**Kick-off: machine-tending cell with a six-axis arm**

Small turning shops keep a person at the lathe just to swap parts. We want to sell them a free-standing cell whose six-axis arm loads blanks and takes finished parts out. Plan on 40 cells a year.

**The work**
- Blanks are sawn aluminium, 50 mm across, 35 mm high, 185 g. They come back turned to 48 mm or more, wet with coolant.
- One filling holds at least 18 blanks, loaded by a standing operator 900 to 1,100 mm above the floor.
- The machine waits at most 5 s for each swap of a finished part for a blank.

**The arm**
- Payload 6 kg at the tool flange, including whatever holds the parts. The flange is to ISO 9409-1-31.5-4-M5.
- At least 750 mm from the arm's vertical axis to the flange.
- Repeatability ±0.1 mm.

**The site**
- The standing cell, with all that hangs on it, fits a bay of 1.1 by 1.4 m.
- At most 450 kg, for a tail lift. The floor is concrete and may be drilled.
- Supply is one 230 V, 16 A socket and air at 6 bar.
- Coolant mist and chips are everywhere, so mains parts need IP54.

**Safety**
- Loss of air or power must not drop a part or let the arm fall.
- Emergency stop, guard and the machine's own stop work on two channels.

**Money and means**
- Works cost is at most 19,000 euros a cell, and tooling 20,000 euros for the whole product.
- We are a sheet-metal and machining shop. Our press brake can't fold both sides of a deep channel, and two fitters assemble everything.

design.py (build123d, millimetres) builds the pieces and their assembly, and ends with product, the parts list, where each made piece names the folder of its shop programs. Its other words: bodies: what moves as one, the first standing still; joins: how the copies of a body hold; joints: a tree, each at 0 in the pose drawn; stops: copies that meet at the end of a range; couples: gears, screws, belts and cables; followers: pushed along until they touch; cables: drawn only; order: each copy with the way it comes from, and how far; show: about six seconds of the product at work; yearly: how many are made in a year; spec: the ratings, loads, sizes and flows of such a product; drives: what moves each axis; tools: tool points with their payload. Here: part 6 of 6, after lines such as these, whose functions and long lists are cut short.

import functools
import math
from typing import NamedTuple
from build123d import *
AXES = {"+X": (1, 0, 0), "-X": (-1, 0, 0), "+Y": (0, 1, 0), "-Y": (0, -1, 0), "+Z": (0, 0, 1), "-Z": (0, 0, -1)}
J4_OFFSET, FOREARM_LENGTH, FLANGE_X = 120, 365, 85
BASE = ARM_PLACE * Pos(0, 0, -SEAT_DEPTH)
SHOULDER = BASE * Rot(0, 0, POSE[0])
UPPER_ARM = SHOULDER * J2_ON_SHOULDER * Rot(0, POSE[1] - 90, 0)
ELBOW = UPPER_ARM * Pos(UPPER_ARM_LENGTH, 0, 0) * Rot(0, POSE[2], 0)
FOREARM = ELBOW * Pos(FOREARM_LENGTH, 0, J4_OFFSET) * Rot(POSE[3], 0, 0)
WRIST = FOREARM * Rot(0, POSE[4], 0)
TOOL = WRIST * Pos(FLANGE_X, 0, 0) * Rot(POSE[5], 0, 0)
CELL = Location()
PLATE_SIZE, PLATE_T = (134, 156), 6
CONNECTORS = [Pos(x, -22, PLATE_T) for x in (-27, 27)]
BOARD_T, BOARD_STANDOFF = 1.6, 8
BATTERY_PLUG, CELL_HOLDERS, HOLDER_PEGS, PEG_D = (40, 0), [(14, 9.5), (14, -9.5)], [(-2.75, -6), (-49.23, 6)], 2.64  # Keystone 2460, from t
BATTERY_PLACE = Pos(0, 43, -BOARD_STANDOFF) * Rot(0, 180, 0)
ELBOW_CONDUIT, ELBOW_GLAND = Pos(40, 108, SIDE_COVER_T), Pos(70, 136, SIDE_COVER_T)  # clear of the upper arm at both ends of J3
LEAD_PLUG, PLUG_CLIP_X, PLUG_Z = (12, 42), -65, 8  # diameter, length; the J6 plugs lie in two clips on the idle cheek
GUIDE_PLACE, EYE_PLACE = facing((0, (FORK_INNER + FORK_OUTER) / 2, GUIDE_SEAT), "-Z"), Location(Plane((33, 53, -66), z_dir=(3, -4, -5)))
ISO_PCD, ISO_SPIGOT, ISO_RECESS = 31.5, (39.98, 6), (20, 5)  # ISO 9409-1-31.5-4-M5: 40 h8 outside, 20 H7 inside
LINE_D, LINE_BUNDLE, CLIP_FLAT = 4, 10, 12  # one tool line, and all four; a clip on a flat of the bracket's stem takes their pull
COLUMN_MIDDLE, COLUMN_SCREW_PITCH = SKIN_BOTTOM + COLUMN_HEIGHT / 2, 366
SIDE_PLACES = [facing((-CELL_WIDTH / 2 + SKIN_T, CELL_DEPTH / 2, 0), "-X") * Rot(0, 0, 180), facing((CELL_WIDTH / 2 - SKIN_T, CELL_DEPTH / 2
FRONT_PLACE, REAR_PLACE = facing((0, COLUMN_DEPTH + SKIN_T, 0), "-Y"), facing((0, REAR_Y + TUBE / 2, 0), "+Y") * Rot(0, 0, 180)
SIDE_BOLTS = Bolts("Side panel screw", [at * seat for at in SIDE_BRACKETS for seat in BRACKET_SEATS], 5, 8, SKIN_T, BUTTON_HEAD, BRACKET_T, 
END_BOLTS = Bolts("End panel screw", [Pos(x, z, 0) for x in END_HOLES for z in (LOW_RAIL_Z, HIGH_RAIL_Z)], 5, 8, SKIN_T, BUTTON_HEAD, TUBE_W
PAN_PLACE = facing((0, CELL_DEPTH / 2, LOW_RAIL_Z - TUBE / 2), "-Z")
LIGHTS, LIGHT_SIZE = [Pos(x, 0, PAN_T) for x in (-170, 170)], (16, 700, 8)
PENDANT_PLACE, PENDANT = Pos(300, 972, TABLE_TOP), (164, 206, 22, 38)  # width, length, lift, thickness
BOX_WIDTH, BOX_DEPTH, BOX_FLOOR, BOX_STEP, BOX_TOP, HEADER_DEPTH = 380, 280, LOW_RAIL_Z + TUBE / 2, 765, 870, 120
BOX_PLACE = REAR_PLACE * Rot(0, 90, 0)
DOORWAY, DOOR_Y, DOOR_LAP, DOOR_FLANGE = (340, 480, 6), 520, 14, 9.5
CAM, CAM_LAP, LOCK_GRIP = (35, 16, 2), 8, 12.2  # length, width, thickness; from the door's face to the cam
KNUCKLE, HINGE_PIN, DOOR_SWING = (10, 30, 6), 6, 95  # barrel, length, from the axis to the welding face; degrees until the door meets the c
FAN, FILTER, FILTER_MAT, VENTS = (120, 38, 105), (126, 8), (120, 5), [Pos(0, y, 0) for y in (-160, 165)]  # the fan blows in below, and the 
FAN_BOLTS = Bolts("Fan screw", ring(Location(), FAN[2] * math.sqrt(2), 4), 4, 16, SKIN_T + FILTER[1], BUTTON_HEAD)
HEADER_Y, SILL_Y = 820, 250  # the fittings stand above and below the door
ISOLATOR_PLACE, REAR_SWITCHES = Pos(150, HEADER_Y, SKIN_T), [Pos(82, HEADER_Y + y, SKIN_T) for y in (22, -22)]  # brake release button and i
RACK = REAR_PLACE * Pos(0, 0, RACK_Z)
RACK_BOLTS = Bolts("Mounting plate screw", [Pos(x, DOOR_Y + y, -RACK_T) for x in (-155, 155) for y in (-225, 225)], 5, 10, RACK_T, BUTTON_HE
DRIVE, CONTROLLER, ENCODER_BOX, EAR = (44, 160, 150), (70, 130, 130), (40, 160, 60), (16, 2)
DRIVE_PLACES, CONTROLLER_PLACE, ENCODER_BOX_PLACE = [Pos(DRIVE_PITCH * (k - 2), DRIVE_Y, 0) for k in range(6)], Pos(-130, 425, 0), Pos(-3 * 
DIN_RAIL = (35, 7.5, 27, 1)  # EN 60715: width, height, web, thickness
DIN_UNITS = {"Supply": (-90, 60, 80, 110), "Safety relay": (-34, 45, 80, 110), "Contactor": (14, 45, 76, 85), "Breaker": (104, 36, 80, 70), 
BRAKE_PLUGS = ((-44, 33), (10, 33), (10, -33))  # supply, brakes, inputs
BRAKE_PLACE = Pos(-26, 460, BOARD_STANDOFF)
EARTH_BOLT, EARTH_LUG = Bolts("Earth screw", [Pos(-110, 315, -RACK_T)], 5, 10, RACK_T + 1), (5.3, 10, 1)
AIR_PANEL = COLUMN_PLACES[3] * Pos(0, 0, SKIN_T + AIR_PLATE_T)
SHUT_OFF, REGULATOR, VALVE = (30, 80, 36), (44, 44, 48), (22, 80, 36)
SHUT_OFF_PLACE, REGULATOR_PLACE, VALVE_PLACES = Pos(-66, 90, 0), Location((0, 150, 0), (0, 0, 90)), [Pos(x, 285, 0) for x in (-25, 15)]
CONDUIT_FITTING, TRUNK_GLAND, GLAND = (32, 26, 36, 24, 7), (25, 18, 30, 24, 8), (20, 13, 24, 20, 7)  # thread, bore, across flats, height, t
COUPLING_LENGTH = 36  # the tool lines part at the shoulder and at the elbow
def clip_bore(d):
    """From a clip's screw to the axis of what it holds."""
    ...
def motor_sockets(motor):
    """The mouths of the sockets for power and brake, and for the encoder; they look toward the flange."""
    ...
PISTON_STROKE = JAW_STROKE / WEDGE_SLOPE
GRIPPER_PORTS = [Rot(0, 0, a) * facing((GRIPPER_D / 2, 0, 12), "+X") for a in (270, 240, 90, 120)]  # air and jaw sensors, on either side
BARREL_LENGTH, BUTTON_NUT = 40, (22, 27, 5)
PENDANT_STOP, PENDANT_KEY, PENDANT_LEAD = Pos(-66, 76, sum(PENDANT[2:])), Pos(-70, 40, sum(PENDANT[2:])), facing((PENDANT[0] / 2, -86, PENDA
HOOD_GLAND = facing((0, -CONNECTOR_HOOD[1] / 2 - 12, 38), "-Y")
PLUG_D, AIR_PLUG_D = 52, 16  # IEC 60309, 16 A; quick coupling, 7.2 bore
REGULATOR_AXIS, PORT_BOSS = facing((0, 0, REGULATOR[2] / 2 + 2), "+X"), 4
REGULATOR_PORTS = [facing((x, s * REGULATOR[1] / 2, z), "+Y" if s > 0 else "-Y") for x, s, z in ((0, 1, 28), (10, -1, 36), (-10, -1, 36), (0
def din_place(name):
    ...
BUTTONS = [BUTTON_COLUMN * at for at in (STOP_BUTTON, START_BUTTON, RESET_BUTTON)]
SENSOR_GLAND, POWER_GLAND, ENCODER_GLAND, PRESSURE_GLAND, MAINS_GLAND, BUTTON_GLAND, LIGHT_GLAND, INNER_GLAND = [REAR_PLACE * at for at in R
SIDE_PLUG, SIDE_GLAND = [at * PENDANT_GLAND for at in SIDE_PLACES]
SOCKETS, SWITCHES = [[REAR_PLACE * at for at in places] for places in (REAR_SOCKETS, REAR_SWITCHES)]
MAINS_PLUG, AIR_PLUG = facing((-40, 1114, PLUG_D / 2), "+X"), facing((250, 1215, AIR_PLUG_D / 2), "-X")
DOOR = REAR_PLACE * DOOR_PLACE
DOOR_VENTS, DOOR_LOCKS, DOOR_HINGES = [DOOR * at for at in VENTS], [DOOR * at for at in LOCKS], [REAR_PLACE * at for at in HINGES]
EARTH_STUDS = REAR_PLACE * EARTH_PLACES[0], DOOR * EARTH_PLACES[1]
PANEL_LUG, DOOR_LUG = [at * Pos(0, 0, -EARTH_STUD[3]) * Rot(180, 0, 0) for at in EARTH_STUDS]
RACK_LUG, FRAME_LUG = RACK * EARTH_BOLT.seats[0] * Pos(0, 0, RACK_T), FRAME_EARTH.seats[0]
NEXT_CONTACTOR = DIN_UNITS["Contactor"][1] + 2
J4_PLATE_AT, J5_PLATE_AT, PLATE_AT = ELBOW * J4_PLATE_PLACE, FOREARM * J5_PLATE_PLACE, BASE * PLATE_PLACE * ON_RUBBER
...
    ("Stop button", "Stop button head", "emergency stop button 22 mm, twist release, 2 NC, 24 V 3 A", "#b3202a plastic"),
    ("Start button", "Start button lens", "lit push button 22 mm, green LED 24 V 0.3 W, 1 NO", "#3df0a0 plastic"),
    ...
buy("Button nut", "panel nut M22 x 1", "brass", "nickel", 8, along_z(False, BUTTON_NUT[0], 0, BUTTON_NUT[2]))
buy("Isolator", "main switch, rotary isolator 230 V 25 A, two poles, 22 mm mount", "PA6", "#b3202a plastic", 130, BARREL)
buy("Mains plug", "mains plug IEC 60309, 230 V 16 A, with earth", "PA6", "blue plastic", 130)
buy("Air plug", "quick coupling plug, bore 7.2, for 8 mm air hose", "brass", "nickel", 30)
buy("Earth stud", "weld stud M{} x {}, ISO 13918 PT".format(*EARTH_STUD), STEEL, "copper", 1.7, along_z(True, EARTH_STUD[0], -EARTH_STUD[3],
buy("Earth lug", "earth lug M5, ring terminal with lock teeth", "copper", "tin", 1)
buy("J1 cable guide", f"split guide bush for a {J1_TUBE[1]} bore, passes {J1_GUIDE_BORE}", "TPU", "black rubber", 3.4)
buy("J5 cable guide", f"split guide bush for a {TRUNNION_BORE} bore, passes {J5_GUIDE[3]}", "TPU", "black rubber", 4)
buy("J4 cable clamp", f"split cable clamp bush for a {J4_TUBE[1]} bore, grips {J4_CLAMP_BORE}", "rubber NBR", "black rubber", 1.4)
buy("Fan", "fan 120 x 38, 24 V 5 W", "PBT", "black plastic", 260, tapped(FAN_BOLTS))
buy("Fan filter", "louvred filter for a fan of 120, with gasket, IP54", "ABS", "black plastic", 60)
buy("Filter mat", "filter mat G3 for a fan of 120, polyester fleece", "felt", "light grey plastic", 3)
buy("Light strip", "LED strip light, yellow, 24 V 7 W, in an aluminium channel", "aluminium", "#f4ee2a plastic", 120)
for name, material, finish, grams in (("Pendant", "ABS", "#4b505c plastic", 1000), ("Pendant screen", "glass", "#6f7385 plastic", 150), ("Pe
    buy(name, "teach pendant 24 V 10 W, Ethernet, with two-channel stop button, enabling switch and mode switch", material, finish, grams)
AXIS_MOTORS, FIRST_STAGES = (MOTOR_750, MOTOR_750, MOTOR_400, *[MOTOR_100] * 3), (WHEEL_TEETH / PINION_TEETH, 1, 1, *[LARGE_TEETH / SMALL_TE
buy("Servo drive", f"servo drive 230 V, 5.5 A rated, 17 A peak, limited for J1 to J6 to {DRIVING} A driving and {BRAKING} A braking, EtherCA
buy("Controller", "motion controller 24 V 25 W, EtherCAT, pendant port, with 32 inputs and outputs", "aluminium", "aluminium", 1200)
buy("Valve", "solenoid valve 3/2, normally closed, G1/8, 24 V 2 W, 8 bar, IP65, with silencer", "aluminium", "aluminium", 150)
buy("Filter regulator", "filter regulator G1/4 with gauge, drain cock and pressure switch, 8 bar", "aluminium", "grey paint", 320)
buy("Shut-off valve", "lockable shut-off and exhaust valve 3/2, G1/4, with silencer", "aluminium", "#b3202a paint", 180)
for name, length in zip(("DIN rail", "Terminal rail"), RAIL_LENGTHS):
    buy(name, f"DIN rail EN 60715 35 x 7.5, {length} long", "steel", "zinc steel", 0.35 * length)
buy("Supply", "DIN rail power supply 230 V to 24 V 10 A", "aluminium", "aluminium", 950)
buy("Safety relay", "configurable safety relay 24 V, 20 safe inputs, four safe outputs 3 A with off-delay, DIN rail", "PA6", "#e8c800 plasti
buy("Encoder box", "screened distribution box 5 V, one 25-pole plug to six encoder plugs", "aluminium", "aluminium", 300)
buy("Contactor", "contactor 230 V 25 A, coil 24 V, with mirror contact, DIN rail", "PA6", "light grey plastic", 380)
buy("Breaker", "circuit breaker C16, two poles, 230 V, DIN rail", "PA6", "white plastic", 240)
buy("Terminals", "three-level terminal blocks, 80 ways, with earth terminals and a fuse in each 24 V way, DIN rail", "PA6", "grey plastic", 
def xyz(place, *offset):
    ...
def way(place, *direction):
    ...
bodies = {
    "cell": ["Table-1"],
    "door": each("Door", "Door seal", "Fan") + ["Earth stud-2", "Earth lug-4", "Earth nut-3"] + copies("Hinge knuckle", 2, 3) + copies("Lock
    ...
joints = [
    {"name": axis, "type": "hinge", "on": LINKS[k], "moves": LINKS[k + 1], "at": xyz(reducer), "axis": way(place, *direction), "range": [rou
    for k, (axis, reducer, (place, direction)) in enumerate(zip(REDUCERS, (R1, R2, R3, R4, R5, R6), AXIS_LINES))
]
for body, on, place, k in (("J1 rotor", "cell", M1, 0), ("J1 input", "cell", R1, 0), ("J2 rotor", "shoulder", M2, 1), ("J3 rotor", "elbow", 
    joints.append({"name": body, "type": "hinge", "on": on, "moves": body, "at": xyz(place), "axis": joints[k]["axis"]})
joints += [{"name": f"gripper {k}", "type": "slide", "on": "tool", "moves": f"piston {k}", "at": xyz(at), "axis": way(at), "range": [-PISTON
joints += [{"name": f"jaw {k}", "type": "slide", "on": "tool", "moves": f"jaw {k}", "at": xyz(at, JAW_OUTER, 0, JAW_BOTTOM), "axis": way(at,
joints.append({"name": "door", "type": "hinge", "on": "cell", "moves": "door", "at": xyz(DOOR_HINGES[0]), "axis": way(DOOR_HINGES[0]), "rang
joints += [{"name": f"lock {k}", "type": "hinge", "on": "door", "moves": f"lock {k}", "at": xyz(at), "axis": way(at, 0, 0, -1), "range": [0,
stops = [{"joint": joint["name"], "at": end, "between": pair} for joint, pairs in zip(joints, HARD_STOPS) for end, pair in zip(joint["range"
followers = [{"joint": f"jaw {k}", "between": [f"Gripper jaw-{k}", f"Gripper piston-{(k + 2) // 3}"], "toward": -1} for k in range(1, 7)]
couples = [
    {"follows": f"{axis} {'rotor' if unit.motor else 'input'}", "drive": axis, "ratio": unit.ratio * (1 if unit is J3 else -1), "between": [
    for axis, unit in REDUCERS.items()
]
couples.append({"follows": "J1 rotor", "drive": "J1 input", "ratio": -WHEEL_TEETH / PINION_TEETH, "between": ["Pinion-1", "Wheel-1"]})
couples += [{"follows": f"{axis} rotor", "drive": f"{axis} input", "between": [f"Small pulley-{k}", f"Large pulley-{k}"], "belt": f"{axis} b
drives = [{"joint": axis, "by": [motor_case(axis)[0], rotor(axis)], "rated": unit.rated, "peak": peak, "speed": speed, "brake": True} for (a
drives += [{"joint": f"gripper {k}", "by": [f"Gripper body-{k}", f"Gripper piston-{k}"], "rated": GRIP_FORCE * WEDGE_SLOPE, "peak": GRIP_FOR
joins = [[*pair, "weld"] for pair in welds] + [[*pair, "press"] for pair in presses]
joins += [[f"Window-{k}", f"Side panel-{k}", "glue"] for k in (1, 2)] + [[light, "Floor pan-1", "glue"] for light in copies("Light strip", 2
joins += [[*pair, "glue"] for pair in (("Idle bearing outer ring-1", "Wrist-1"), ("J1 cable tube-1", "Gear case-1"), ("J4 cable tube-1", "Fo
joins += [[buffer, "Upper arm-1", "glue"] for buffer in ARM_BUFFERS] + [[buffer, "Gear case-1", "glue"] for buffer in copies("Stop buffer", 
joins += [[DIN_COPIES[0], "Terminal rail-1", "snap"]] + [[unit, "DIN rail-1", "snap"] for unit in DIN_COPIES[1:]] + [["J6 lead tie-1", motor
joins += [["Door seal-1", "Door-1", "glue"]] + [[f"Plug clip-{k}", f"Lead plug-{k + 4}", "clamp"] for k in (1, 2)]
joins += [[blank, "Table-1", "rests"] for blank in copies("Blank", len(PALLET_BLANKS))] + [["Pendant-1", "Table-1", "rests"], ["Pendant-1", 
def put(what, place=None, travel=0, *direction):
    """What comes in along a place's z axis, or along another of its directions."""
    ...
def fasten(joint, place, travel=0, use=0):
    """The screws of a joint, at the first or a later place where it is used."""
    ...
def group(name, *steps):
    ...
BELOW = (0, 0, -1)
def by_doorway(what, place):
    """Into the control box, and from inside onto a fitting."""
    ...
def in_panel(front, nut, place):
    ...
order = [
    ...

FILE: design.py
    group("door", put("Door-1"), put(copies("Hinge knuckle", 2, 3), DOOR, 20, 1, 0, 0), put("Earth stud-2", DOOR, 20, *BELOW), put("Door seal-1", DOOR, 20, *BELOW), put("Fan-1", DOOR, 20, *BELOW), put(copies("Filter mat", 2), DOOR, 20), put(copies("Fan filter", 2), DOOR, 20),
          put(copies(FAN_BOLTS.name, 8), DOOR, 30), put(copies("Filter nut", 4), DOOR, 20, *BELOW), put("Earth lug-4", DOOR_LUG, 20), put("Earth nut-3", DOOR_LUG, 20),
          put(copies("Lock barrel", 2), DOOR, 30), put(copies("Lock nut", 2), DOOR, 30, *BELOW), put(copies("Lock plug", 2), DOOR, 30, *BELOW)),
    group("rear panel", put("Rear panel-1"), put("Earth stud-1", REAR_PLACE, 20, *BELOW), put(copies("Hinge knuckle", 2), REAR_PLACE, 20)),
    group("control box", put("Control box-1"), put(copies("Plate stud", 4), RACK, 20), put("Box side-1", BOX_PLACE, 20, *BELOW), put("Box side-2", BOX_PLACE, 20), put("@rear panel", REAR_PLACE, 20),
          put(copies("Line gland", 2, 2) + ["Cable gland-4"], INNER_GLAND, 30), by_doorway(copies("Gland nut", 3, 7), INNER_GLAND),
          put(each("Line gland", "Trunk gland", "Guard socket", "Machine socket", "Isolator") + copies("Cable gland", 3), REAR_PLACE, BARREL_LENGTH + 10),
          *[put(each(*pair), REAR_PLACE, BARREL_LENGTH + 10) for pair in (("Release button", "Release button head"), ("Axis selector", "Axis selector knob"))],
          by_doorway(copies("Gland nut", 3) + each("Trunk gland nut") + copies("Button nut", 3, 4), POWER_GLAND), by_doorway(copies("Gland nut", 3, 4), MAINS_GLAND),
          by_doorway(["Earth lug-2"], EARTH_STUDS[0]), by_doorway(["Earth nut-1"], EARTH_STUDS[0]),
          put("@controls", RACK, BOX_DEPTH + 10), fasten(RACK_BOLTS, RACK, BOX_DEPTH),
          {"put": ["@door"], "turn": {"at": xyz(REAR_PLACE, -DOORWAY[0] / 2, DOOR_Y, 0), "axis": [0, 0, 1], "angle": -2.5}, "path": [way(DOOR, CAM_LAP + 2, 0, 0), way(DOOR, 0, 0, 60)]},
          put(copies("Hinge pin", 2), CELL, 2 * KNUCKLE[1] + 5)),
    put("@control box", REAR_PLACE, BOX_DEPTH + 110), fasten(END_BOLTS, REAR_PLACE, use=1),
    *[step for k, (at, fitting, nut) in enumerate(zip(SIDE_PLACES, ("Blanking plug-1", "Cable gland-5"), copies("Gland nut", 2, 10))) for step in (
        group(f"side {k + 1}", put(f"Side panel-{k + 1}"), put(copies("Window stud", 8, 8 * k + 1), at, 20), put(f"Window-{k + 1}", at, 20, *BELOW), put(copies("Window nut", 8, 8 * k + 1), at, 20, *BELOW), *in_panel(fitting, nut, at)),
        put(f"@side {k + 1}", at, 30), fasten(SIDE_BOLTS, at, use=k))],
    put(each("Pendant", "Pendant screen", "Pendant gasket", "Pendant handle", "Pendant stop button", "Pendant mode switch"), CELL, 30),
    put(each("Mains plug", "Air plug"), CELL, 60, 0, 1, 0),
    put(copies("Blank", len(PALLET_BLANKS)), CELL, 15),
]


# ================================================================ cables
def run(body, place, *points):
    """Points (x, y, z), or (x, y, z, direction), in the coordinates of a place on a body."""
    return [[body, Vector(xyz(place, *p[:3])), Vector(way(place, *(AXES.get(p[3]) or p[3]))).normalized() if len(p) > 3 else None] for p in points]


def through(body, place, *heights, direction="+Z"):
    return run(body, place, *[(0, 0, z, direction) for z in heights])


def smooth(path):
    return [[body, p, d or ((path[k + 1][1] - p).normalized() + (p - path[k - 1][1]).normalized()).normalized()] for k, (body, p, d) in enumerate(path)]


def bent(radius, *paths):
    """Straight from point to point, with a bend at each corner."""
    path = sum(paths, [])
    ways = [(b[1] - a[1]).normalized() for a, b in zip(path, path[1:])]
    out = [[*path[0][:2], ways[0]]]
    for k, (before, after) in enumerate(zip(ways, ways[1:]), 1):
        body, corner, _ = path[k]
        turn = before.get_angle(after)
        if turn > 1:
            half, normal, steps = math.tan(math.radians(turn / 2)), before.cross(after).normalized(), math.ceil(turn / 46)
            reach = min(radius * half, (corner - out[-1][1]).length, (path[k + 1][1] - corner).length / (1 if k == len(ways) - 1 else 2))
            axis, start = Axis((0, 0, 0), normal), before.cross(normal) * (reach / half)
            arc = [[body, corner - before * reach - start + start.rotate(axis, turn * j / steps), before.rotate(axis, turn * j / steps)] for j in range(steps + 1)]
            out += arc[(arc[0][1] - out[-1][1]).length < 0.5 :]
    return out[: len(out) - ((path[-1][1] - out[-1][1]).length < 0.5)] + [[*path[-1][:2], ways[-1]]]


def beside(path, radius, angle):
    """The way of one lead in a bundle."""
    path, out = smooth(path), []
    last = path[0][2]
    across = Plane((0, 0, 0), z_dir=last).x_dir.rotate(Axis((0, 0, 0), last), angle)
    for body, p, d in path:
        across, last = (across - (last + d) * (across.dot(d) / (1 + last.dot(d)))).normalized(), d
        out.append([body, p + across * radius, d])
    return out


def cable(d, finish, *paths):
    return {"d": d, "finish": finish, "through": [[body, [round(v, 2) for v in p], [round(v, 4) for v in along]] for body, p, along in smooth(sum(paths, []))]}


# The arm's harness: for each motor one screened lead for power and brake, and one for the encoder, all of robot cable
# made for twisting. Power: 4 x 0.75 + 2 x 0.25 mm2 for J1 to J3, 4 x 0.34 + 2 x 0.14 for the wrist.
# Encoder: 3 x 2 x 0.14. Beyond the plugs in the elbow, the leads of J5 and J6 have thin walls of PTFE.
# The leads lie loose and greased. J1 twists them over some 500 mm, from the connectors to the first conduit; J4 over some 400,
# from the second conduit round a loop in the elbow's rear to the clamp in the forearm; J5 over some 500, from the clipped
# plugs round a loop under the idle fork cover to the tie on the J6 motor.
POWER_LEADS, ENCODER_LEAD, THIN_LEADS, CONDUIT_D = (6.5, 6.5, 6.5, 5.5, 5.5, 5.5), 4.5, (4, 3.5), 28.5  # the conduit's bore is 23
BEND = 3.3  # a fixed lead's radius, in diameters
FITTING_END, GLAND_END = CONDUIT_FITTING[3], GLAND[3]
UP_J1 = run("cell", BASE, (-62, 0, 72, "+X"), (0, 0, 135, "+Z")) + run("shoulder", SHOULDER, (0, 0, 330, "+Z"))
FIRST_CONDUIT = (
    through("shoulder", CONDUIT_FITTINGS[0], FITTING_END) + run("shoulder", SHOULDER, (48, -122, 244), (70, -165, 225), (86, -207, 229))
    + run("upper arm", SHOULDER, (95, -242, 256), (105, -258, 305), (122, -258, 362), (145, -232, 407)) + through("upper arm", CONDUIT_FITTINGS[1], FITTING_END, direction="-Z")
)
SECOND_CONDUIT = (
    through("upper arm", CONDUIT_FITTINGS[2], FITTING_END) + run("upper arm", SHOULDER, (270, -244, 519)) + run("elbow", ELBOW, (26, -276, -2), (38, -246, 55), (42, -172, 92))
    + through("elbow", CONDUIT_FITTINGS[3], FITTING_END, direction="-Z")
)
TO_ELBOW = (
    through("shoulder", CONDUIT_FITTINGS[0], -22) + FIRST_CONDUIT
    + run("upper arm", UPPER_ARM, (85, -146, 0, "+Y"), (112, -120, 0, "+X"), (150, -126, 0, "+X"), (198, -120, 0, "+X"), (225, -146, 0, "-Y"))
    + SECOND_CONDUIT + through("elbow", CONDUIT_FITTINGS[3], -8, direction="-Z")
)
SHOULDER_LOOP = run("shoulder", SHOULDER, (-26, 13, 360, (-1, 0.55, 0)), (-52, 28, 328, (0, 0.3, -1)), (-14, 44, 282, "+X"), (12, 42, 281), (36, 14, 283, (0, -1, -0.1)))
ALONG_J4 = bent(17, run("elbow", ELBOW, (-66, -28, 135), (-90, -28, 135), (-90, 4, 118), (-20, 0, J4_OFFSET))) + run("forearm", FOREARM, (-212, 0, 0, "+X"))
TO_FORK = bent(15, run("forearm", FOREARM, (-196, 0, 0), (-176, 0, 0), (-153, -30, 0), (-153, -57.5, 0), (-122, -57.5, 0)))
IN_CONDUIT = [(8.2, 40 * k) for k in range(9)] + [(2.5, 120 * k) for k in range(3)]
cables = [cable(CONDUIT_D, "black plastic", FIRST_CONDUIT), cable(CONDUIT_D, "black plastic", SECOND_CONDUIT)]


def across_j5(side):
    """Round the boss of the idle fork cover, back to its heel, forward again, along the axis, and under the J6 motor."""
    boss, heel, apart = 19 + 2 * side, 15 + 2 * side, 2 * side
    in_wrist = ((0, -28, apart), (14, -13, -24), (-10, 3.5, -23.2)) if side > 0 else ((0, -30, apart), (-2, -15, -20), (-8, -3.5, -23.2))
    return (
        bent(boss, run("forearm", FOREARM, (-4, -55, boss), (boss, -55, boss), (boss, -58, -boss), (-5, -61, -boss), (-30, -63, -heel)))
        + bent(heel, run("forearm", FOREARM, (-60, -64, -heel), (-134 - heel, -64, -heel), (-134 - heel, -65, heel), (-104, -66, heel), (-60, -67, apart), (0, -67, apart), (0, -53, apart)))
        + bent(13, run("wrist", WRIST, (0, -36, apart), *in_wrist, (-18, 3.5 * side, -23.2)))
    )


for n, (axis, on, at, motor) in enumerate(zip(REDUCERS, ("cell", "shoulder", "elbow", "elbow", "forearm", "wrist"), (M1, M2, M3, M4, M5, M6), AXIS_MOTORS)):
    for kind, (d, finish, connector, socket) in enumerate(zip((POWER_LEADS[n], ENCODER_LEAD), ("orange plastic", "green plastic"), CONNECTORS, motor_sockets(motor))):
        k, side = 2 * n + kind, 1 - 2 * kind
        path = run("cell", PLATE_AT * connector, (0, 10 * n - 25, -PLATE_T - 10, "-Z"))
        if n:
            path += beside(UP_J1, 9.3, 36 * k)
        if n > 1:
            path += beside(SHOULDER_LOOP + TO_ELBOW, *IN_CONDUIT[k - 4])
        if n > 3:
            cables.append(cable(d, finish, path, through("elbow", ELBOW_PLUGS[k - 8], 0)))
            d, path = THIN_LEADS[kind], through("elbow", ELBOW_PLUGS[k - 8], LEAD_PLUG[1]) + beside(ALONG_J4, 2.65, 90 * k)
        if n > 4:
            cables.append(cable(d, finish, path, beside(TO_FORK, 2.1, 180 * kind + 90), through("forearm", FORK_PLUGS[kind], 0)))
            path = through("forearm", FORK_PLUGS[kind], LEAD_PLUG[1])
        path += {
            "J1": run("cell", BASE, (-40, 40 + 4 * side, 100), (20, 52 + 4 * side, 132)),
            "J2": run("shoulder", SHOULDER, (12, 4, 358 + 5 * side), (38, 16, 364 + 6 * side)),
            "J3": run("elbow", ELBOW, (24 + 3 * side, -34, 96), (-4 + 5 * side, -31, 56, "-Z")),
            "J4": run("elbow", ELBOW, (42, -22 + 3 * side, 102), (34, -4 - 3 * side, 97)),
            "J5": run("forearm", FOREARM, (-182, 14, 3 * side), (-160, 27, 3 * side, "+X")),
            "J6": across_j5(side),
        }[axis]
        lead_in = {"J1": 28, "J2": 22, "J3": 48, "J4": 18, "J5": 20, "J6": 2}[axis] + kind * motor.lengths[1]
        cables.append(cable(d, finish, path, through(on, at * socket, lead_in, 0, direction="-Z")))


def on_unit(place, size, port, x=0, y=0):
    """One of the three sockets on the front of a drive, controller or valve."""
    return (place * Pos(x, port * size[1] / 3 + y, size[2] + 6)).position


def on_controller(port, x=0, y=0):
    return on_unit(CONTROLLER_PLACE, CONTROLLER, port, x, y)


def on_rail(name, x=0, y=0):
    return (din_place(name) * Pos(x, y, DIN_RAIL[1] + DIN_UNITS[name][3])).position


def in_box(place, x=0, y=0, z=0):
    """A point of a fitting, measured from the mounting plate."""
    return (RACK.inverse() * place * Pos(x, y, z)).position


def across(start, end, layer, *via):
    """Out from the mounting plate to a layer, along in that, and in again."""
    return run("cell", RACK, tuple(start), *[(x, y, layer) for x, y in ((start.X, start.Y), *via, (end.X, end.Y))], tuple(end))


def lead(d, finish, *paths):
    return cable(d, finish, bent(BEND * d, *paths))


def wire(d, finish, start, end, layer=0, *via):
    return lead(d, finish, across(start, end, layer or max(start.Z, end.Z) + BEND * d, *via))


def in_gland(gland, k, out=GLAND_END):
    """One of the four holes of a line gland, outside."""
    return gland * Rot(0, 0, 90 * k + 45) * Pos(IN_BUNDLE, 0, out)


def from_door(d, finish, start, height, end, layer):
    """A lead crosses the hinge side in a long bow, which twists as the door swings."""
    x = DOORWAY[0] / 2 - 16
    return lead(d, finish, run("door", RACK, tuple(start), (start.X, start.Y, layer + 8), (x, start.Y, layer + 8)), run("cell", RACK, (x - 45, (start.Y + height) / 2, layer), (x, height, layer), (end.X, height, layer), (end.X, end.Y, layer), tuple(end)))


# Two air tubes and two sensor leads reach the grippers in three lengths that part at two couplings
# From the air plate's clip a hanging loop pays out 440 for J1. The second length lies in the conduits. The third is a bought
# spiral beside the elbow: it holds 1270, and pays out 720 against the 620 that J4, J5 and J6 take at worst. Its tail slides
# through the eye on the fork, and ends in a clip on the gripper bracket, which keeps the pull off the ports.
IN_BUNDLE = 2.9
COIL_R, COIL_PITCH, COIL_TURNS = 30, 10.5, 6.75
COIL_PLACE = ELBOW * Pos(ELBOW_GLAND.position.X, -102, ELBOW_GLAND.position.Y) * Rot(0, 17, 0) * Pos(0, 0, -COIL_R)
COIL = [step for k in range(2, round(8 * COIL_TURNS) + 1) for step in run("elbow", COIL_PLACE * Rot(45 * k, 0, 0), (COIL_PITCH * k / 8 + min(k, 8), 0, COIL_R, (COIL_PITCH, -2 * math.pi * COIL_R, 0)))]
AIR_CLIP_AT, TOOL_CLIP_AT = LINE_CLIPS[1] * clip_bore(LINE_BUNDLE), LINE_CLIPS[0] * clip_bore(LINE_BUNDLE)
TO_SHOULDER = (
    bent(35, through("cell", AIR_CLIP_AT, -12, 220), run("cell", AIR_PANEL, (75, -5, 78), (75, 260, 78)), run("cell", CELL, (84, 1114, 950), (107, 1110, 1018)))
    + run("shoulder", CELL, (121, 1106, 1096), (117, 1088, 1160), (106, 1052, 1214)) + through("shoulder", COUPLINGS[0], COUPLING_LENGTH, direction="-Z")
)
TO_TOOL = (
    through("elbow", COUPLINGS[1], COUPLING_LENGTH) + COIL + run("elbow", ELBOW, (130, -73, 120), (100, -80, 148), (80, -74, 176), (102, -48, 207), (148, -5, 242))
    + run("forearm", ELBOW, (217, 36, 254), (287, 62, 216), (354, 82, 162)) + through("forearm", FOREARM * EYE_PLACE, 0) + through("tool", TOOL_CLIP_AT, -1)
)
VALVE_PORTS = [[on_unit(at, VALVE, port) for port in (-1, 0, 1)] for at in VALVE_PLACES]
AIR_IN, AIR_OUT = [on_unit(SHUT_OFF_PLACE, SHUT_OFF, port) for port in (-1, 1)]
TO_CLIP = [run("cell", AIR_PANEL, tuple(ports[2]), (ports[2].X, ports[2].Y, 58 + 6 * k), (75, ports[2].Y, 58 + 6 * k), (72, 300, 10 + 6 * k), (72, 250, 4 + 5 * k)) for k, ports in enumerate(VALVE_PORTS[::-1])][::-1]
TO_CLIP += [across(on_controller(1, 8 * k - 14, 6), in_box(in_gland(SENSOR_GLAND, k)), 214 + 5 * k)[:-1] + through("cell", in_gland(SENSOR_GLAND, k), 58) + run("cell", AIR_PANEL, (77, 270 - 5 * k, 5 + 4 * k), (77, 246, 5 + 4 * k)) for k in (0, 1)]
TOOL_LINES = (
    ("#5b83c9 plastic", GRIPPERS[0] * GRIPPER_PORTS[0], (50, 56, 8)),
    ("#e0c341 plastic", GRIPPERS[1] * GRIPPER_PORTS[2], (52, 58, -26)),
    ("#2b2b30 plastic", GRIPPERS[0] * GRIPPER_PORTS[1], (66, 58, -4)),
    ("#2b2b30 plastic", GRIPPERS[1] * GRIPPER_PORTS[3], (66, 58, -18)),
)
for k, ((finish, port, sag), start) in enumerate(zip(TOOL_LINES, TO_CLIP)):
    in_shoulder = beside(through("shoulder", COUPLINGS[0], -GLAND[4], direction="-Z") + run("shoulder", SHOULDER, (-40, 30, 268, (1, 0.4, 0))), IN_BUNDLE, 90 * k)
    in_conduits, socket = beside(SHOULDER_LOOP + TO_ELBOW, *IN_CONDUIT[8 + k])[3:], in_gland(COUPLINGS[1], k, -GLAND[4])
    _, mouth, inward = in_conduits[-1]
    in_elbow = bent(BEND * LINE_D, run("elbow", CELL, tuple(mouth), tuple(mouth + inward * (17 - 4 * (k % 2)))), through("elbow", socket, 4 * (k % 2) - 18, 0))
    spiral = beside(TO_TOOL, IN_BUNDLE, 90 * k)
    _, clipped, ahead = spiral[-1]
    cables += [
        cable(LINE_D, finish, bent(BEND * LINE_D, start), beside(TO_SHOULDER, IN_BUNDLE, 90 * k)),
        cable(LINE_D, finish, in_shoulder, in_conduits[:-1], in_elbow),
        cable(LINE_D, finish, spiral[:-1], bent(16, run("tool", CELL, tuple(clipped), tuple(clipped + ahead * 11)), run("tool", TOOL, sag), through("tool", port, 28, 6))),
    ]

# Rails. 230 V 16 A: plug, isolator, breaker, two contactors in series, terminals, six drives (5.5 A rated, 17 A peak).
#   Earth: from the cord to the mounting plate, the control box, its door and the frame, and through the trunk cable to the motors.
# 24 V 10 A, taken ahead of the contactors: from the supply through fused terminals to the controller (1 A), the drives' control
#   side (2.4 A), valves (0.2 A), fan (0.2 A), lights (0.6 A), buttons, pendant (0.5 A) and safety relay, whose outputs feed the
#   contactors (0.4 A), the drives' torque-off inputs and the brake board (six brakes, 2.2 A).
# 5 V: each drive feeds its encoder through the screened encoder box, the green trunk cable (12 pairs of 0.14 mm2) and the green
#   lead; 3.6 V from the battery board keeps the count.
# Motor n and brake n: drive n, and relay n of the brake board, which that drive's brake output works; orange trunk cable (screened,
#   19 x 0.75 + 12 x 0.34 mm2), left connector, orange lead. Each drive is limited to its reducer's peak torque:
#   about 7 A for J1 and J2, 4.4 A for J3 and under 2 A in the wrist, on the connector's contacts of 10 A.
# Safety relay, two channels each: stop button; the pendant's stop button, enabling switch and mode switch; guard door, light
#   curtain or scanner; the tended machine's stop. One channel each: reset button, and both contactors' mirror contacts in series.
#   In automatic mode the guard must be shut; in teach mode the enabling switch takes its place and the controller keeps to 250 mm/s.
#   A stop goes at once to the controller and the drives, which brake; 0.3 s later torque, mains and brake supply are cut.
# Brake release: unswitched 24 V, hold-to-run button, axis selector, that brake's terminal. It works with the drives dead.
# Controller: pendant (Ethernet), jaw sensors, pressure switch, start button, valves, and the machine socket (door, chuck, cycle
#   start and end).
# Air 6 bar, all outside the control box: plug, shut-off valve, filter regulator, two valves, one tube to each gripper; without
#   air or power the grippers stay shut.
TRUNKS = ((18, "orange plastic", POWER_GLAND, on_rail("Terminals", 36, 10), 200), (13, "green plastic", ENCODER_GLAND, on_unit(ENCODER_BOX_PLACE, ENCODER_BOX, 1), 168))
for (d, finish, gland, socket, layer), connector in zip(TRUNKS, CONNECTORS):
    hood = PLATE_AT * connector * HOOD_GLAND
    bow = run("cell", CELL, (hood.position.X, hood.position.Y, 968), (hood.position.X, 1160, 900), (hood.position.X, 1160, HEADER_Y))
    cables.append(lead(d, finish, through("cell", hood, 0), bow, across(in_box(gland), socket, layer)[1:]))
for n, at in enumerate(DRIVE_PLACES):
    cables += [
        wire(5, "black plastic", on_rail("Terminals", 9 * n - 54, 18), on_unit(at, DRIVE, -1, -6, -6), 172.5),  # mains
        wire(POWER_LEADS[n], "orange plastic", on_rail("Terminals", 9 * n - 54, 10), on_unit(at, DRIVE, -1, 6, 6), 178.5),  # motor
        wire(5, "grey plastic", on_rail("Terminals", 9 * n - 54, 2), on_unit(at, DRIVE, 0, -6), 184.5),  # 24 V, quick stop, torque off, brake output
        wire(ENCODER_LEAD, "green plastic", on_unit(ENCODER_BOX_PLACE, ENCODER_BOX, 0, 0, 11.5 - 4.6 * n), on_unit(at, DRIVE, 0, 6, 11.5 - 4.6 * n), 189),
    ]
cables.append(wire(4, "blue plastic", on_controller(1, 12, 6), on_unit(DRIVE_PLACES[0], DRIVE, 1, -5), 196))  # EtherCAT
cables += [wire(4, "blue plastic", on_unit(a, DRIVE, 1, 5), on_unit(b, DRIVE, 1, -5)) for a, b in zip(DRIVE_PLACES, DRIVE_PLACES[1:])]

PAIR, EARTH = (("red plastic", -1.5), ("black plastic", 1.5)), "#7db32c plastic"
BOARD_PLUGS = [(BRAKE_PLACE * Pos(x, y, BOARD_T)).position for x, y in BRAKE_PLUGS]
ISOLATOR, LUG_END, BACK = REAR_PLACE * ISOLATOR_PLACE, (-13, 0, EARTH_LUG[2]), -BARREL_LENGTH
BUTTON_INPUTS = (on_rail("Safety relay", -6, -18), on_controller(-1, 12, -7), on_rail("Safety relay", 2, -18))
cables += [
    lead(9, "black rubber", through("cell", MAINS_PLUG, 0), run("cell", CELL, (-130, 1114, PLUG_D / 2), (-130, 1125, SILL_Y)), across(in_box(MAINS_GLAND), in_box(ISOLATOR, 3, -5, BACK), 194, (182, 300), (182, 750))[1:]),
    wire(8, "black rubber", in_box(ISOLATOR, -4, 3, BACK), on_rail("Breaker", 8, 12), 160, (182, 740), (182, 420)),
    wire(6, "black plastic", on_rail("Breaker", -8, -12), on_rail("Contactor", -8, -12), 120),
    wire(6, "black plastic", on_rail("Contactor", 0, 12), on_rail("Contactor", NEXT_CONTACTOR, 12)),
    wire(6, "black plastic", on_rail("Contactor", NEXT_CONTACTOR + 12, -2), on_rail("Terminals", 10, -16)),
    wire(5, "black plastic", on_rail("Breaker", 8, -16), on_rail("Supply", -15, -16), 140, (100, 300), (-30, 300)),
    wire(4, "dark blue plastic", on_rail("Supply", 20, 16), on_rail("Terminals", -56, -9), 134),
    wire(4, "dark blue plastic", on_rail("Terminals", -56, -15), on_controller(0, 12, -7), 150),
    wire(4, "dark blue plastic", on_rail("Terminals", -40, -18), on_rail("Safety relay", -4, 18), 140),
    wire(4, "dark blue plastic", on_rail("Safety relay", -18, 18), BOARD_PLUGS[0], 142),
    wire(6, "dark blue plastic", BOARD_PLUGS[1], on_rail("Terminals", -44, -6), 74),
    wire(6, "grey plastic", on_rail("Terminals", -47, -20), BOARD_PLUGS[2], 84),  # the drives' brake outputs
    wire(5, "grey plastic", on_rail("Safety relay", 6, 18), on_rail("Terminals", -32, -18), 134),  # quick stop and torque off
    wire(7, "grey plastic", on_rail("Safety relay", -18, 6), on_controller(-1, 12, 5)),  # the pendant's switches; stop state and mode
    *[wire(3, "grey plastic", on_rail("Contactor", k * NEXT_CONTACTOR - 14, 4 * k), on_rail("Safety relay", 12 - 6 * k, 4 * k), 128) for k in (0, 1)],  # mirror contacts
    *[wire(3, "dark blue plastic", on_rail("Safety relay", 17 - 6 * k, -4 - 3 * k), on_rail("Contactor", k * NEXT_CONTACTOR + 4, -4 - 3 * k), 128) for k in (0, 1)],
    wire(7, "grey plastic", in_box(SOCKETS[0], z=-GLAND[4]), on_rail("Safety relay", 14, -16), 190),  # guard
    wire(7, "grey plastic", in_box(SOCKETS[1], -4, z=-GLAND[4]), on_controller(-1, -12, -5), 200),  # machine signals
    wire(5, "grey plastic", in_box(SOCKETS[1], 4, z=-GLAND[4]), on_rail("Safety relay", -16, -14), 200),  # shared stop
    wire(3, "dark blue plastic", in_box(SWITCHES[0], 5, z=BACK), on_rail("Terminals", 54, 10), 210, (168, 700)),  # brake release
    wire(3, "dark blue plastic", in_box(SWITCHES[0], -5, z=BACK), in_box(SWITCHES[1], -5, z=BACK), 210),
    wire(6, "dark blue plastic", in_box(SWITCHES[1], 4, z=BACK), on_rail("Terminals", 54, 19), 203, (160, 690)),
    wire(4, EARTH, in_box(ISOLATOR, 6, 5, BACK), on_rail("Terminals", 56, 2), 178, (182, 760), (182, 500)),
    wire(4, EARTH, in_box(PANEL_LUG, *LUG_END), on_rail("Terminals", 28, -18), 170),
    wire(4, EARTH, in_box(RACK_LUG, *LUG_END), on_rail("Terminals", 20, -18), 164, (-60, 290), (60, 290)),
    from_door(4, EARTH, in_box(DOOR_LUG, *LUG_END), 400, on_rail("Terminals", 0, -18), 224),
    lead(4, EARTH, through("cell", FRAME_LUG * Pos(*LUG_END), 0, 20), run("cell", CELL, (140, 300, 246), (90, 420, 168), (-28, 640, 168), (-28, 730, 248)), across(in_box(in_gland(LIGHT_GLAND, 2)), on_rail("Terminals", 44, -18), 156)),
    *[from_door(2, finish, in_box(DOOR_VENTS[0], 54, x, -FAN[1]), 540 + x, on_rail("Terminals", 4 + x, -4), 214) for finish, x in PAIR],
    *[lead(4, "black plastic", run("cell", PAN_PLACE * light, (0, -LIGHT_SIZE[1] / 2, 4), (0, -LIGHT_SIZE[1] / 2 - 13, 4), (0, -LIGHT_SIZE[1] / 2 - 13, -28)), run("cell", CELL, (-22 - 16 * k, 740, 193), (-22 - 16 * k, 740, 252)),
           across(in_box(in_gland(LIGHT_GLAND, 1 - k)), on_rail("Terminals", -20 + 8 * k, -18), 146)) for k, light in enumerate(LIGHTS[::-1])],
    *[lead(4, "grey plastic", through("cell", at, BACK, BACK - 16 - 5 * k), run("cell", CELL, (368 - 5 * k, 56 + 5 * k, at.position.Z), (368 - 5 * k, 140, 300), (250 - 5 * k, 330, 236), (220 - 5 * k, 400, 168), (38 - 5 * k, 640, 168), (38 - 5 * k, 730, 250)),
           across(in_box(in_gland(BUTTON_GLAND, k)), socket, 150 + 5 * k)) for k, (at, socket) in enumerate(zip(BUTTONS, BUTTON_INPUTS))],
    cable(7, "#77787c plastic", through("cell", PENDANT_PLACE * PENDANT_LEAD, 10),
          run("cell", CELL, (432, 882, 950), (464, 880, 853), (450, 880, 686), (430, 880, 515), (500, 880, 255), (466, 900, 110), (440, 1040, 12), (445, 1150, 4), (495, 1180, 4), (512, 1140, 4), (465, 1085, 14), (440, 930, 78), (444, 700, 148), (452, 484, 197)),
          bent(BEND * 7, through("cell", SIDE_GLAND, GLAND_END, -40), run("cell", CELL, (350, 470, 250), (130, 620, 250)), across(in_box(INNER_GLAND), on_controller(0, -12), 172, (-165, 330)))),
    *[lead(LINE_D, "grey plastic", across(on_controller(1, 8 * k - 14, -6), in_box(in_gland(SENSOR_GLAND, 2 + k)), 204 + 5 * k)[:-1], through("cell", in_gland(SENSOR_GLAND, 2 + k), 110),
           run("cell", AIR_PANEL, (ports[1].X, ports[1].Y, 58 + 5 * (1 - k)), tuple(ports[1]))) for k, ports in enumerate(VALVE_PORTS)],
    lead(6, "grey plastic", across(on_controller(1, 12, -6), in_box(PRESSURE_GLAND), 226)[:-1], run("cell", AIR_PANEL, (222, HEADER_Y - COLUMN_MIDDLE, 30), (46, 232, 30), (46, 150, 18)), through("cell", AIR_PANEL * REGULATOR_PLACE * REGULATOR_PORTS[3], PORT_BOSS)),
    lead(8, "blue plastic", through("cell", AIR_PLUG, 0, -116), run("cell", AIR_PANEL, (AIR_IN.X, AIR_IN.Y, 71), tuple(AIR_IN))),
    lead(6, "blue plastic", run("cell", AIR_PANEL, tuple(AIR_OUT), (AIR_OUT.X, AIR_OUT.Y, 76), (-80, 160, 76)), through("cell", AIR_PANEL * REGULATOR_PLACE * REGULATOR_PORTS[0], 56, PORT_BOSS)),
    *[lead(6, "blue plastic", through("cell", AIR_PANEL * REGULATOR_PLACE * REGULATOR_PORTS[2 - k], PORT_BOSS, 38 - 10 * k), run("cell", AIR_PANEL, (60 - 10 * k, 215, 74 - 8 * k), (ports[0].X, ports[0].Y, 74 - 8 * k), tuple(ports[0]))) for k, ports in enumerate(VALVE_PORTS)],
    cable(3, "red plastic", through("cell", PLATE_AT * BATTERY_PLACE * Pos(*BATTERY_PLUG, 0), BOARD_T), run("cell", BASE, (-82, 30, 125, "-Z")), run("cell", PLATE_AT * CONNECTORS[1], (10, 25, -PLATE_T - 10, "+Z"))),
]


def arm(*angles):
    return dict(zip(REDUCERS, angles))


def open_and_shut(gripper):
    return [{"move": {f"gripper {gripper}": stroke}, "seconds": 0.15} for stroke in (PISTON_STROKE / 2, 0)]


def at_pocket(gripper, over, down):
    """A gripper sets its piece into a pocket of the pallet, and takes it up again."""
    return [{"move": over, "seconds": 0.4}, {"move": down, "seconds": 0.2}, *open_and_shut(gripper), {"move": over, "seconds": 0.2}]

product = {
    "name": "Machine-tending cell with a six-axis arm",
    "yearly": 40,
    "pieces": pieces,
    "bodies": bodies,
    "joins": joins,
    "joints": joints,
    "stops": stops,
    "couples": couples,
    "followers": followers,
    "drives": drives,
    "tools": [{"on": "Tool flange-1", "at": xyz(TOOL), "payload_kg": 6}],
    "cables": cables,
    "order": order,
    "show": [
        *at_pocket(1, over=arm(-0.03, 5.67, -1.93, 1.27, -2.9, -2.67), down=arm(-0.03, 7.83, -2.83, 1.81, -3.88, -3.59)),
        {"move": arm(0, -10, 2, 0, 5, 0), "seconds": 0.4},
        {"move": arm(-60, -5, -45, -38, -20, -20), "seconds": 1.1},  # out to the machine at the cell's side
        *open_and_shut(2),
        {"move": {"J6": -200}, "seconds": 0.6},  # the grippers change places
        {"move": arm(9, 12, -31, 19, -5, -147), "seconds": 1.1},
        *at_pocket(2, over=arm(9.1, 22.12, -34.44, 23.79, -8.78, -153.52), down=arm(9.1, 23.98, -35.35, 24.65, -9.41, -154.45)),
    ],
    "spec": {"grams": 350000, "volts": 230, "watts": 2500, "mates": [["Tool flange-1", f"PCD {ISO_PCD}"]]},
}
